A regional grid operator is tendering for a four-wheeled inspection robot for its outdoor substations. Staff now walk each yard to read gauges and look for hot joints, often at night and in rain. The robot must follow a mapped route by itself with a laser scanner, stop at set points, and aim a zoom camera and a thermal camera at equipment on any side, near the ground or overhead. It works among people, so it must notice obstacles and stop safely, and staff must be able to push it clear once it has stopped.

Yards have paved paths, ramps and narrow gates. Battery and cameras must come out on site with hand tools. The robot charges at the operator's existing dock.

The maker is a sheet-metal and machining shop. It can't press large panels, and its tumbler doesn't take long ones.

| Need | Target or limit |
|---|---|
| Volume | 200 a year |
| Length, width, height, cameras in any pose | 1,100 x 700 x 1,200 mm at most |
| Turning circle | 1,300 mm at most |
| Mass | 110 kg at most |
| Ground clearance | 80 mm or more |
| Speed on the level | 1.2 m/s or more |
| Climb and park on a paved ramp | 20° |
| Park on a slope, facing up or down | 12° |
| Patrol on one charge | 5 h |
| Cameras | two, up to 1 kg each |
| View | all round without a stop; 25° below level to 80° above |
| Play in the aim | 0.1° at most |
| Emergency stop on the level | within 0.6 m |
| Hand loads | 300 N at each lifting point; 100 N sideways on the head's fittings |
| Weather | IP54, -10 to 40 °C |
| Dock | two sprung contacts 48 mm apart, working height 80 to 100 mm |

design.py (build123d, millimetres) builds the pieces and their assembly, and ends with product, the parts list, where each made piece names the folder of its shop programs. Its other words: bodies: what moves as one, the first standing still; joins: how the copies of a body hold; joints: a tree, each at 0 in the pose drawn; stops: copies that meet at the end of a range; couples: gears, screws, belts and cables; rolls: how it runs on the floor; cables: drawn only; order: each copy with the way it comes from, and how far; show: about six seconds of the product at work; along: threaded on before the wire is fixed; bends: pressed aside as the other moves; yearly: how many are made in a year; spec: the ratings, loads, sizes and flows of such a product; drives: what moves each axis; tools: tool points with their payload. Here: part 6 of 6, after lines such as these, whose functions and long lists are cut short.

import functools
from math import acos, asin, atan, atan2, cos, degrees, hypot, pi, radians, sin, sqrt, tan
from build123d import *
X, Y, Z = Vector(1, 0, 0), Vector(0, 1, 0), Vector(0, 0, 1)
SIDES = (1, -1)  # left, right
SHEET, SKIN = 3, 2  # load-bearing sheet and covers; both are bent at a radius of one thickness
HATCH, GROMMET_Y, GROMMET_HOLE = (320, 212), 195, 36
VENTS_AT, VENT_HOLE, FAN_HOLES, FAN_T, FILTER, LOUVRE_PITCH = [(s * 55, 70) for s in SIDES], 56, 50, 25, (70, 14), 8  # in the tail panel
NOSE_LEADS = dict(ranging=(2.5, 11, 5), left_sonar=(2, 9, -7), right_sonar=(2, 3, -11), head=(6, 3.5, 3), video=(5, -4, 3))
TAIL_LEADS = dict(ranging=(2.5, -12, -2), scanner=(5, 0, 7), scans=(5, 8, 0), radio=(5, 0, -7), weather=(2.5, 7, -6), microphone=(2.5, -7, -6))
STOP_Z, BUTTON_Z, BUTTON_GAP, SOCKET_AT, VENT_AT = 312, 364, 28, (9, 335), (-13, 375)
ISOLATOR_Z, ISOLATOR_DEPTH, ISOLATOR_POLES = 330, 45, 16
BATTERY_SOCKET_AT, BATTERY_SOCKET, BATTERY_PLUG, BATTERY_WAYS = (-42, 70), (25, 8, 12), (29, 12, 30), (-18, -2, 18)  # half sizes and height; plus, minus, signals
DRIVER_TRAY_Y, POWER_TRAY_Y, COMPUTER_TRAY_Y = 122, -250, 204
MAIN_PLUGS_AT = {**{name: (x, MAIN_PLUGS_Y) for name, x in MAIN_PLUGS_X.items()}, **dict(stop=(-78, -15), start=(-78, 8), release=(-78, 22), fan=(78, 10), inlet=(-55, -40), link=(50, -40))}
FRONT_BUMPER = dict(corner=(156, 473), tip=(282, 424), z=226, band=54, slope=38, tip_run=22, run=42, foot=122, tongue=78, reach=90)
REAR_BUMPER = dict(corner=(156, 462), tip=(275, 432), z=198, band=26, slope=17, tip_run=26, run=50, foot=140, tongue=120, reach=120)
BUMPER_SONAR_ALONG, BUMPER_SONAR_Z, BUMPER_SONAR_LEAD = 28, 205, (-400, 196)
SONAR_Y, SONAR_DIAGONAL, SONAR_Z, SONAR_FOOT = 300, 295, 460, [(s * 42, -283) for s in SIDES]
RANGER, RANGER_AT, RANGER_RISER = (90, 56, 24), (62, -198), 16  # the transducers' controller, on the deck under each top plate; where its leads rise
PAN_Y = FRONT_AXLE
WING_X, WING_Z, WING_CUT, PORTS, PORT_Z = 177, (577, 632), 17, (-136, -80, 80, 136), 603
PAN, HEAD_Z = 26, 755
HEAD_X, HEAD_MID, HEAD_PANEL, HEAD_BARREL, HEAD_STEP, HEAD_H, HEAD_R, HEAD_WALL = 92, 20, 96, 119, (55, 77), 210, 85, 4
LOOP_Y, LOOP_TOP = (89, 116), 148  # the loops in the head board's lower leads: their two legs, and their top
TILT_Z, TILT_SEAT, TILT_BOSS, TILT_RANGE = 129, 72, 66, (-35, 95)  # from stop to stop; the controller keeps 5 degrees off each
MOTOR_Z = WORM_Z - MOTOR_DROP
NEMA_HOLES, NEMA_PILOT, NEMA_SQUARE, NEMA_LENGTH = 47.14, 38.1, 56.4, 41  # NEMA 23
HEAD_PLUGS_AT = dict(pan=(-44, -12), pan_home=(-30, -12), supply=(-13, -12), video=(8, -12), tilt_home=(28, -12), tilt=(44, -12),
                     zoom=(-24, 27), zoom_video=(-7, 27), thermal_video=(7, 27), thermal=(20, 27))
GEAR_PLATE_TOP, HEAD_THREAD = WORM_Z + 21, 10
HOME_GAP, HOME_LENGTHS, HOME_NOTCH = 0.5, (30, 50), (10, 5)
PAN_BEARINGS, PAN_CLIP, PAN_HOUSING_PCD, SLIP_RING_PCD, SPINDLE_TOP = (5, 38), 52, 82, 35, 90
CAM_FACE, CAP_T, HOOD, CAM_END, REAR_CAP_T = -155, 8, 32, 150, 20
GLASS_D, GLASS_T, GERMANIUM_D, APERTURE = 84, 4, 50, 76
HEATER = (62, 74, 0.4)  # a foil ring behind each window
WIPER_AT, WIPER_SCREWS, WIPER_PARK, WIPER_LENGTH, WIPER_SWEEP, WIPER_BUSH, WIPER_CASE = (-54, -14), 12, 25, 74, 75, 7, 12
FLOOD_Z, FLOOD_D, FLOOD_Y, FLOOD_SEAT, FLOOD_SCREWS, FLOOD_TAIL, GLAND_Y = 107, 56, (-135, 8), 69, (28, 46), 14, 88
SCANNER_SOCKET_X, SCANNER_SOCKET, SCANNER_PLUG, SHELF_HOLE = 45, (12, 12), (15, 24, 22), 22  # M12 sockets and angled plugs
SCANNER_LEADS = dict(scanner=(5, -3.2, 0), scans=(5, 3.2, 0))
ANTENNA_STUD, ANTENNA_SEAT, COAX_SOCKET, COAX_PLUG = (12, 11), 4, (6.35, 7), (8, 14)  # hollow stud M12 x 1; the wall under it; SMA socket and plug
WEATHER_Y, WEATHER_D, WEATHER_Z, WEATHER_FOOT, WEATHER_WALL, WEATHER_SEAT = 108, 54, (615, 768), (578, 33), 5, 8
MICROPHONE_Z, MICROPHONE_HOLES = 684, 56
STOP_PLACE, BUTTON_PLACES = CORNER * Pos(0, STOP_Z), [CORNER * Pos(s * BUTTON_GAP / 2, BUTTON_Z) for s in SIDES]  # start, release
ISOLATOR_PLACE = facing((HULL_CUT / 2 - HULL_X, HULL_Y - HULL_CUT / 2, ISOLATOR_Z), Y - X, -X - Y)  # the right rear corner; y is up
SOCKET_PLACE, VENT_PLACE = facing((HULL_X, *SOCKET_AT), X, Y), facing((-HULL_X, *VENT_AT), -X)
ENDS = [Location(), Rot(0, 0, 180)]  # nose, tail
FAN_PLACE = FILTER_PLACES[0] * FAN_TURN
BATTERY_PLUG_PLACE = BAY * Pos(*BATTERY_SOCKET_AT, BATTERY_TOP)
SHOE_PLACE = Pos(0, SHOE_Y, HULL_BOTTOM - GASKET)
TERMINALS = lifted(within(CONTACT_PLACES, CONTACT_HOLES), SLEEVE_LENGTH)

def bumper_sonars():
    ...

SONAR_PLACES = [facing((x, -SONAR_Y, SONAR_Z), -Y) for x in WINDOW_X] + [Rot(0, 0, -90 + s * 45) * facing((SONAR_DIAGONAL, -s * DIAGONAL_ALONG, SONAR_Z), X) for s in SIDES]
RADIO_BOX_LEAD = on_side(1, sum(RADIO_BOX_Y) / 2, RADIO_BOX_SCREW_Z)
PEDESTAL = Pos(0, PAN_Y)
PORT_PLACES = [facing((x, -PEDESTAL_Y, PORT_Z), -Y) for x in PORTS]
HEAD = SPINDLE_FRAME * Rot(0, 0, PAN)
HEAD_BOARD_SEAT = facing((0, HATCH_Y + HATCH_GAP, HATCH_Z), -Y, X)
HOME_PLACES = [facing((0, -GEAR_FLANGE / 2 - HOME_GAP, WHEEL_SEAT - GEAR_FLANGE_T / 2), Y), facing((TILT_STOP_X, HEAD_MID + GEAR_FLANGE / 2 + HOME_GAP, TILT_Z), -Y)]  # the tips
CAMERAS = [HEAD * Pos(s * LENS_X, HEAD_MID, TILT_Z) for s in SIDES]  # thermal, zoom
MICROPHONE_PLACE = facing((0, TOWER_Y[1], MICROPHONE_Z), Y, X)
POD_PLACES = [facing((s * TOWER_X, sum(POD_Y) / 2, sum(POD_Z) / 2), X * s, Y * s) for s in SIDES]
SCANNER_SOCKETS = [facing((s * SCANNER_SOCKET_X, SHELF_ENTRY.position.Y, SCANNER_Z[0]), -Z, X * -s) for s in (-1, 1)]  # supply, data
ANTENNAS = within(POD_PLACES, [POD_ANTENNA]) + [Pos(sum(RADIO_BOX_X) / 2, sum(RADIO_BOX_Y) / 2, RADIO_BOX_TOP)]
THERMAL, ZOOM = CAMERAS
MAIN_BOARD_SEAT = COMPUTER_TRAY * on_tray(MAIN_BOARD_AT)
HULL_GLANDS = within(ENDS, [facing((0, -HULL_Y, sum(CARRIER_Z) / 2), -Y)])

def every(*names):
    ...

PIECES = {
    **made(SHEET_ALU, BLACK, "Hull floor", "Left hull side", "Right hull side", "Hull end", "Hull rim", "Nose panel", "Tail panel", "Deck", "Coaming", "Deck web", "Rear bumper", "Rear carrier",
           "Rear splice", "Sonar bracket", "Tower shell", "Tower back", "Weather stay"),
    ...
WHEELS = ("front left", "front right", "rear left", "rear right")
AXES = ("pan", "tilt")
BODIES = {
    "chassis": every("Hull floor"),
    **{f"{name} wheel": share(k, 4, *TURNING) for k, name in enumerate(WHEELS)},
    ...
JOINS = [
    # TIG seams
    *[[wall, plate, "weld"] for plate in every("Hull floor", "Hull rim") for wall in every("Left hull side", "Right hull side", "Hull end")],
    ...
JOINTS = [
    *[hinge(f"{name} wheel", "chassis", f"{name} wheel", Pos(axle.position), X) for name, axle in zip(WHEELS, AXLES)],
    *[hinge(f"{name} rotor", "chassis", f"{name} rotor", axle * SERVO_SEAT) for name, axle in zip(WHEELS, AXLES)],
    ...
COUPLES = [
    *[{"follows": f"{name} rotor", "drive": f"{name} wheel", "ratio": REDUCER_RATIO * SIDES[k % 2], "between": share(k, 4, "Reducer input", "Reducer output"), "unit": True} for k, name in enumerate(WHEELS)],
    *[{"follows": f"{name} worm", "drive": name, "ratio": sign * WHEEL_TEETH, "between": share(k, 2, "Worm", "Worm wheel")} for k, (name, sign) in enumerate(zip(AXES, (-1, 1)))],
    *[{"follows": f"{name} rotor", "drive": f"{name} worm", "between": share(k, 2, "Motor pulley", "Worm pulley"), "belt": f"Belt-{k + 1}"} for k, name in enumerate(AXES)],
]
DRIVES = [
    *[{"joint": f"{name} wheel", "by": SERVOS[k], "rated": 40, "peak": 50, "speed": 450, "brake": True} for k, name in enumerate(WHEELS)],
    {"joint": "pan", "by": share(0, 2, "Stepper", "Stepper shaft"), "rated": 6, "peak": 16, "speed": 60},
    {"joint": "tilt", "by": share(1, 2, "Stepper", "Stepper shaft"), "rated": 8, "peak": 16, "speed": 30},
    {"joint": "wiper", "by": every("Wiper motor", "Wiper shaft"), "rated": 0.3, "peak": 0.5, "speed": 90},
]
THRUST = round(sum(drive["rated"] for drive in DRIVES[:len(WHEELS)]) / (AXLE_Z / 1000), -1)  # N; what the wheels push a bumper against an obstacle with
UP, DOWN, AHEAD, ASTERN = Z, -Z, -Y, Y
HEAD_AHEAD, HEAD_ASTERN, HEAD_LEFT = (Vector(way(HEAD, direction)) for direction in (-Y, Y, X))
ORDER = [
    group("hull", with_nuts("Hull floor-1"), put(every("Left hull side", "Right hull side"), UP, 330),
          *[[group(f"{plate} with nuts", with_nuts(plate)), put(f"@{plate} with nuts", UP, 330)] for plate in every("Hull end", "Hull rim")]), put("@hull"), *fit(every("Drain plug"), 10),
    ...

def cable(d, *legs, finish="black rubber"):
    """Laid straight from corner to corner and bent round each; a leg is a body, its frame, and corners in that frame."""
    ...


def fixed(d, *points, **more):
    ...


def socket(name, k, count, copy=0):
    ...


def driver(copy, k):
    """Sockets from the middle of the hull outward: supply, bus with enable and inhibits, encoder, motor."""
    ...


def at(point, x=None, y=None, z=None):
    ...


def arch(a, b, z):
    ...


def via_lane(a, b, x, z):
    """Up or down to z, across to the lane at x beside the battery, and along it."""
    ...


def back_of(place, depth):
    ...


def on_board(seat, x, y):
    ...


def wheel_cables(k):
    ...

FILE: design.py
def driver_supply(k):
    """From the fuse block, along the battery's side."""
    start, end, lane, z = FUSED[5 - k % 2], driver(k, 0), SIDES[k % 2] * 142, 360 if k < 2 else 372
    drop = [(lane, 88, 242), at(end, z=242)] if k < 2 else [at(end, z=z)]
    return fixed(6, start, at(start, z=z), (lane, -248, z), (lane, 88, z), *drop, end)


def ranger(k, end=0):
    """Sockets from the hull's end toward its middle: skirt, bumper, supply and bus, pedestal."""
    return socket("Ranging controller", k, 4, end)


def skirt_lead(end, sonar):
    """Through the deck web's window, and along between web and bracket."""
    run = back_of(SONAR_PLACES[-1], 23).Y
    return cable(2, ("chassis", ENDS[end], ranger(0), at(ranger(0), RANGER_RISER), (RANGER_RISER, run + 27, SONAR_Z), (RANGER_RISER, run, SONAR_Z), at(back_of(sonar, 23), y=run), back_of(sonar, 16)))


def pedestal_lead(port):
    end, run = back_of(PEDESTAL * port, 20), PAN_Y - 14
    return fixed(2, ranger(3), at(ranger(3), RANGER_RISER), (RANGER_RISER, run, PORT_Z), at(end, y=run), end)


def bumper_sonar_lead(name, s, sonar):
    (d, x, y), shift = NOSE_LEADS[name], Vector(s * 1.3, 0, 0.8)
    riser, gland = Vector(x, y - GROMMET_Y, ranger(1).Z), back_of(HULL_GLANDS[0], 26) + shift
    return fixed(d, ranger(1), riser, at(riser, z=412), at(gland, z=412), gland, back_of(HULL_GLANDS[0], -38) + shift,
                 (s * 40, *BUMPER_SONAR_LEAD), (s * 140, *BUMPER_SONAR_LEAD), back_of(sonar, 45), back_of(sonar, 20))


def isolator_lead(s, lane, *beyond):
    """From its upper (1) or lower pole, round the computer tray into a lane beside the battery."""
    pole = ISOLATOR_PLACE * Pos(0, s * ISOLATOR_POLES / 2, -ISOLATOR_DEPTH)
    turn = back_of(pole, 30)
    return fixed(8, pole.position, turn, turn + (X + Y) * (lane - turn.X), *beyond, finish="red rubber")


def bumper_lead(start, lane, end, shift, *beyond):
    gland = back_of(HULL_GLANDS[end], 26) + shift
    inside = [start, at(start, z=412), at(start, lane, z=412), at(gland, lane, -262, 412), at(gland, -100, z=412), at(gland, -100)] if end == 0 else [start, at(start, z=400), at(gland, z=400)]
    return fixed(4 if end else 2.5, *inside, gland, back_of(HULL_GLANDS[end], -38) + shift, *beyond)


# Supply rails
#   36 V, 46 A, 60 A peak: battery with its own 80 A fuse > plug > isolator > 50 A fuse > contactor with precharge > four 15 A fuses > wheel drivers > motor phases;
#     an encoder cable runs back to each driver. The isolator cuts the pack off from everything, and is padlocked for transport and service.
#   36 V, 10 A: the dock contacts and the charging socket have a blocking diode and a 15 A fuse each, so neither is live from the battery or from the other.
#     In frost they first feed the heater in the pack, which takes no charge until its cells are at 5 C.
#     Until then it takes no braking current from the motors either: the braking resistor that this rail needs is still to be added.
#   24 V, 6 A: 10 A fuse > converter > main board. Each rail has a resettable fuse, and at 60 C draws at most two thirds of what that then holds: safe rail (1.3 A on 3),
#     held rail (1.2 A on 3), the head's controller and cameras (1.1 A on 2.5), scanner (0.9 A on 2.5), brake release (1.1 A on 2.5), fan, edges and both
#     ranging controllers (0.3 A on 1), stop relays (0.12 A on 0.5).
#   Safe 24 V: through both prompt stop relays > the drivers' quick-stop input, and by slip ring both stepper drivers (1.25 A rms) and the wiper.
#   Held 24 V: through both delayed stop relays > contactor coil and the four brakes.
#   12 V, 8 A: the same 10 A fuse > converter > computer > radio, weather sensor, microphone. A coaxial lead joins the radio to each antenna.
#   In the head: slip ring > head board > two home switches, and 12 V for cameras, window heaters and flood lamp.
# The 8 mm leads and those of the dock contacts are single wires; all other cables carry their own return, which ends on the fuse block's minus bus.
# Stop, category 1: each of the button's two contacts drops two force-guided relays of its own, one at once and one after 1.2 s. Either prompt relay stops
# head and wiper, and makes the wheel drivers run down their ramp, which takes 0.9 s at most. Either delayed relay then opens the contactor and closes
# the brakes. The break contacts of all four and the contactor's mirror contact are read back, and nothing restarts unless all have dropped and start is
# given, by the remote control or by the push button, which also wakes the battery. Computer, radio and cameras stay on.
# Ranging: each transducer has a screened lead of its own to the controller under its top plate, eleven at the nose and five at the tail. The two in the
# bumper look 205 above the ground, and their wide beams meet in the middle 230 ahead. Ahead, they slow the robot to 0.3 m/s at 2 m
# and to 0.1 m/s at 0.8 m, and stop it at 0.4 m; astern, where it does 0.1 m/s at most, they and the scanner only stop it. It docks and passes narrow places at 0.1 m/s.
# Edges: a pressed edge opens the drivers' inhibit input for its own direction only, so the robot stops and can back off. They are the last resort:
# from 0.1 m/s the stop takes 4 mm, which the front strip gives; from a higher speed they only stop the robot pushing on.
# Release: while the key is held over, one of its poles feeds the brakes past the stop relays, and the other asks the controller to switch them. It does
# so only under 5 degrees and 0.5 m/s, and the robot can then be pushed. With a flat pack, the charger in the socket feeds it.
# Video: each camera > Ethernet through the tilt shaft > head board > slip ring > computer > radio. The slip ring's ways: 2 supply, 2 safe rail, 3 return, 2 RS485, 8 Ethernet.
MAIN_PLUGS = {name: on_board(MAIN_BOARD_SEAT, *spot) for name, spot in MAIN_PLUGS_AT.items()}
(DOCK_FUSE, *FUSED), SWITCHED, PORTS_OF_PC = ([socket(name, k, count) for k in range(count)] for name, count in (("Fuse block", 9), ("Contactor", 3), ("Computer", 7)))
POLES = [(BATTERY_PLUG_PLACE * Pos(x, 0, BATTERY_PLUG[2])).position for x in BATTERY_WAYS]
FEED_24, OUT_24, FEED_12, OUT_12 = (socket(name, k, 2) for name in ("Converter 24 V", "Converter 12 V") for k in range(2))
AERIALS, COAX_END = [socket("Radio", k, 4) for k in range(4)], ANTENNA_STUD[1] + COAX_PLUG[1]
HEAD_PLUGS = {name: on_board(HEAD_BOARD_SEAT, *spot) for name, spot in HEAD_PLUGS_AT.items()}


def to_tail(name, start, top, *beyond):
    d, x, y = TAIL_LEADS[name]
    riser = Vector(x, y + GROMMET_Y, 0)
    return fixed(d, start, at(start, z=400), at(riser, z=418), at(riser, z=top), *beyond)


def to_tower(name, start, *beyond):
    return to_tail(name, start, 520, *beyond)


def to_nose(name, start, lane, top, *beyond):
    d, x, y = NOSE_LEADS[name]
    riser = Vector(x, y - GROMMET_Y, 0)
    return fixed(d, start, at(start, z=405), at(start, lane, z=405), at(riser, lane, z=405), at(riser, z=405), at(riser, z=top), *beyond)


def camera_cable(k, *inside, video=False):
    """From the head board, over the tilt sleeve and into its window, with slack for the whole tilt and for taking the hatch off."""
    s, plug, top = SIDES[k], HEAD_PLUGS[("thermal", "zoom")[k] + "_video" * video], TILT_Z + (54 if video else 48)
    window = Vector(s * 2.5, HEAD_MID - 4.3 * video, TILT_Z)
    return cable(3.5 if video else 4, ("head", HEAD, plug, at(plug, y=100), at(window, y=70, z=top), at(window, z=top)), ("cameras", HEAD, window, at(window, s * 60)),
                 ("cameras", CAMERAS[k], *inside), finish="blue rubber" if video else "black rubber")


def to_head_board(d, name, *points, **more):
    """From its last point the lead stands in a loop, above the belts, which lets the hatch come out with the board plugged in."""
    plug = HEAD_PLUGS[name]
    leg = at(plug, y=LOOP_Y[1])
    return cable(d, ("head", HEAD, *points, at(points[-1], z=LOOP_TOP), at(leg, z=LOOP_TOP), leg, plug), **more)


CABLES = [
    isolator_lead(1, -160, at(POLES[0], -160, z=393), at(POLES[0], z=393), POLES[0]),
    isolator_lead(-1, -175, *[at(FUSED[1], -175, z=z) for z in (ISOLATOR_Z - ISOLATOR_POLES / 2, 412)], at(FUSED[1], z=412), FUSED[1]), fixed(8, *arch(POLES[1], FUSED[2], 418)),
    fixed(3, *arch(POLES[2], at(POLES[2], 170), 385)[:3], at(MAIN_PLUGS["battery"], 170, z=385), at(MAIN_PLUGS["battery"], z=385), MAIN_PLUGS["battery"]),
    *[fixed(8, *arch(FUSED[7 - k], SWITCHED[k], z), finish="red rubber") for k, z in enumerate((364, 376))],
    *map(driver_supply, range(4)),
    *[lead for k in range(4) for lead in wheel_cables(k)],
    *[fixed(4, *arch(FUSED[3], at(feed, y=-312), 345)[:3], at(feed, y=-312, z=268), at(feed, z=268), feed) for feed in (FEED_24, FEED_12)],
    fixed(4, *via_lane(OUT_24, MAIN_PLUGS["inlet"], 175, 270)), fixed(4, OUT_12, at(OUT_12, z=257), at(OUT_12, -175, z=257), *via_lane(OUT_12, PORTS_OF_PC[6], -175, 285)[3:]),
    *[fixed(4, *arch(back_of(SHOE_PLACE * terminal, -5.5), DOCK_FUSE, 356)) for terminal in TERMINALS[1::2]],
    fixed(5, back_of(SOCKET_PLACE, 22), at(SOCKET_PLACE.position, 145), at(FUSED[0], 145, -290, SOCKET_AT[1]), at(FUSED[0], 145, -290, 400), at(FUSED[0], y=-290, z=400), FUSED[0]),
    fixed(3, *via_lane(MAIN_PLUGS["contactor"], SWITCHED[2], 176, 412)), fixed(3, *via_lane(MAIN_PLUGS["drivers"], driver(2, 1), 30, 390)),
    *[fixed(3, *arch(driver(k, 1), driver(k + 1, 1), z)) for k, z in ((0, 254), (2, 356))],
    fixed(3, *arch(driver(3, 1), (-40, DRIVER_TRAY_Y + 15, 238), 356), at(driver(1, 1), z=238), driver(1, 1)),
    fixed(4, back_of(STOP_PLACE, 45), back_of(STOP_PLACE, 70), MAIN_PLUGS["stop"]),
    *[fixed(2.5, back_of(place, 30), back_of(place, 60), MAIN_PLUGS[name]) for place, name in zip(BUTTON_PLACES, ("start", "release"))],
    fixed(2.5, back_of(BUTTON_PLACES[0], 30), back_of(BUTTON_PLACES[0], 44), (150, 250, 394), at(POLES[2], 150, z=394), at(POLES[2], z=394), POLES[2]),
    fixed(3, MAIN_PLUGS["link"], at(MAIN_PLUGS["link"], z=274), at(PORTS_OF_PC[0], z=274), PORTS_OF_PC[0]),
    fixed(2.5, *arch(socket("Inertial unit", 0, 1), MAIN_PLUGS["imu"], 384)),
    bumper_lead(MAIN_PLUGS["front_edge"], -164, 0, Z * -1.5, (0, -440, 179), (0, -FRONT_BUMPER["corner"][1], 179)),
    *map(bumper_sonar_lead, ("left_sonar", "right_sonar"), SIDES, bumper_sonars()),
    bumper_lead(MAIN_PLUGS["rear_edge"], 0, 1, Vector(), (0, 430, 179), (0, REAR_BUMPER["corner"][1], 179)),
    to_nose("ranging", MAIN_PLUGS["front_sonar"], -158, ranger(2).Z, ranger(2)), to_tail("ranging", MAIN_PLUGS["rear_sonar"], ranger(2).Z, ranger(2, 1)),
    *[skirt_lead(end, sonar) for end in range(2) for sonar in SONAR_PLACES], *map(pedestal_lead, PORT_PLACES),
    *[to_nose(name, start, lane, 520, *[(NOSE_LEADS[name][1], PAN_Y, z) for z in (620, HEAD_Z + SPINDLE_TOP - 42)])
      for name, start, lane in (("head", MAIN_PLUGS["head"], 163), ("video", PORTS_OF_PC[5] + Y * 6, -152))],
    fixed(2.5, MAIN_PLUGS["fan"], at(MAIN_PLUGS["fan"], y=250), back_of(FAN_PLACE, 55), back_of(FAN_PLACE, SHEET + FAN_T - 1)),
    *[to_tower(name, start, at(end, x, z=600), at(end, x), end) for (name, (_, x, _)), start, plug in zip(SCANNER_LEADS.items(), (MAIN_PLUGS["scanner"], PORTS_OF_PC[3] + Y * 6), SCANNER_SOCKETS)
      for end in [(plug * Pos(SCANNER_PLUG[2], 0, SCANNER_PLUG[1] - SCANNER_PLUG[0] / 2)).position]],
    to_tower("radio", PORTS_OF_PC[2] + Y * 6, at(AERIALS[1], z=660), AERIALS[1]),
    to_tower("weather", PORTS_OF_PC[1] + Y * 6, (7, 170, WEATHER_FOOT[0] + 16), (0, 150, WEATHER_FOOT[0] + 16), (0, WEATHER_Y, WEATHER_FOOT[0] + 16), (0, WEATHER_Y, WEATHER_Z[0])),
    to_tower("microphone", PORTS_OF_PC[4] + Y * 6, (-7, 195, MICROPHONE_Z), (0, 215, MICROPHONE_Z), back_of(MICROPHONE_PLACE, -3)),
    *[fixed(2.5, aerial, at(aerial, z=pod.position.Z), back_of(pod, 20), at(back_of(whip, COAX_END), z=pod.position.Z), back_of(whip, COAX_END))
      for aerial, pod, whip in zip((AERIALS[0], AERIALS[3]), POD_PLACES, ANTENNAS)],
    fixed(2.5, AERIALS[2], at(AERIALS[2], z=640), (20, GROMMET_Y, 530), (20, GROMMET_Y, 470), back_of(RADIO_BOX_LEAD, 22), back_of(RADIO_BOX_LEAD, -8), back_of(ANTENNAS[2], COAX_END + 20), back_of(ANTENNAS[2], COAX_END)),
    *[to_head_board(d, name, (x / 2, 1, SPINDLE_TOP + 10), (x, 10, SPINDLE_TOP + 15), (HEAD_PLUGS[name].X, LOOP_Y[0], SPINDLE_TOP + 19), finish=finish)
      for d, name, x, finish in ((4, "supply", -3, "black rubber"), (4, "video", 3, "blue rubber"))],
    *[to_head_board(3, name, (x, 66, MOTOR_Z + NEMA_SQUARE / 2), (x, 66, HEAD_PLUGS[name].Z), (x, LOOP_Y[0], HEAD_PLUGS[name].Z)) for name, x in zip(AXES, (-56.5, 62))],
    to_head_board(2, "pan_home", *[back_of(HOME_PLACES[0], HOME_LENGTHS[0] + run) for run in (0, 10)], (-40, -73, GEAR_PLATE_TOP + 4), (-40, LOOP_Y[0], GEAR_PLATE_TOP + 4)),
    to_head_board(2, "tilt_home", *[back_of(HOME_PLACES[1], HOME_LENGTHS[1] + run) - X * aside for run, aside in ((0, 0), (7, 0), (7, 20))]),
    camera_cable(0, (-43, 0, 0), (-43, 55, 0), (0, 55, 0), (0, 29, 0)), camera_cable(1, (0, 0, 0), (0, -41, 0)),
    camera_cable(0, (-49, -4.3, 0), (-49, 62, 0), (5, 62, 0), (5, 29, 0), video=True), camera_cable(1, (7, -4.3, 0), (7, -41, 0), video=True),
    *[cable(1.5, ("cameras", camera, (0, back, 4), (0, back + 10, 4), (0, back + 10, 45), (0, -125, 45), (0, CAM_FACE + 14, HEATER[0] / 2 + 3), (0, CAM_FACE + GLASS_T + HEATER[2], HEATER[0] / 2 + 3)))
      for camera, back in zip(CAMERAS, (29, -41))],
    cable(2.5, ("cameras", ZOOM, (-5, -41, 0), (-5, -20, 0), (WIPER_AT[0] + 1, -20, WIPER_AT[1]), (WIPER_AT[0] + 1, CAM_FACE + CAP_T + 46, WIPER_AT[1]))),
    cable(4, ("cameras", ZOOM, (5, -41, 0), (5, -20, 0), (0, GLAND_Y, 20), (0, GLAND_Y, FLOOD_Z + 22), (0, 40, FLOOD_Z + 22), (0, FLOOD_Y[1], FLOOD_Z + 8))),
]

product = {
    "name": "Substation inspection robot",
    "yearly": 200,
    "pieces": PIECES,
    "bodies": BODIES,
    "joins": JOINS,
    "joints": JOINTS,
    "stops": [{"joint": "tilt", "at": end, "between": every("Tilt cam", "Tilt stop")} for end in TILT_RANGE],
    "couples": COUPLES,
    "drives": DRIVES,
    "bends": [["Wiper blade-1", face] for face in every("Glass window", "Zoom cap")],
    "rolls": {"along": [0, -1, 0], "wheels": [[f"{name} wheel", f"Tyre-{k + 1}"] for k, name in enumerate(WHEELS)]},
    "tools": [{"on": f"{kind} camera-1", "at": list((camera * Pos(0, CAM_FACE, 0)).position), "payload_kg": 1} for kind, camera in zip(("Thermal", "Zoom"), CAMERAS)],
    "cables": CABLES,
    "order": ORDER,
    "show": [{"move": {"roll": 600, "pan": -PAN}, "seconds": 1.5}, {"move": {"pan": 35, "tilt": 50}, "seconds": 1.7}, {"move": {"wiper": WIPER_SWEEP}, "seconds": 0.9},
             {"move": {"wiper": 0, "pan": -85, "tilt": -15}, "seconds": 2.2}, {"move": {"roll": 1100, "pan": 0, "tilt": 0}, "seconds": 1.5}],
    # The head is sealed and breathes through a membrane vent; its dryer takes up the damp that is shut in with it, its board is lacquered and its worms are greased.
    # The hull breathes through two louvred filters in its tail and drains through its floor; pedestal and tower drain at the foot and hold sealed units only.
    "spec": {"grams": 88000, "volts": 36, "watts": 300, "run_hours": 5, "ip": 54, "hot": dict.fromkeys(every("Window heater"), 35),
             "loads": [{"on": "Handle-1", "newtons": 300, "way": list(UP)}, {"on": "Flood lamp-1", "newtons": 100, "way": list(HEAD_LEFT)},
                       {"on": "Front bumper-1", "newtons": THRUST, "way": list(ASTERN)}, {"on": "Rear bumper-1", "newtons": THRUST, "way": list(AHEAD)},
                       *[{"joint": drive["joint"], "newton_metres": drive["peak"]} for drive in DRIVES]]},
}
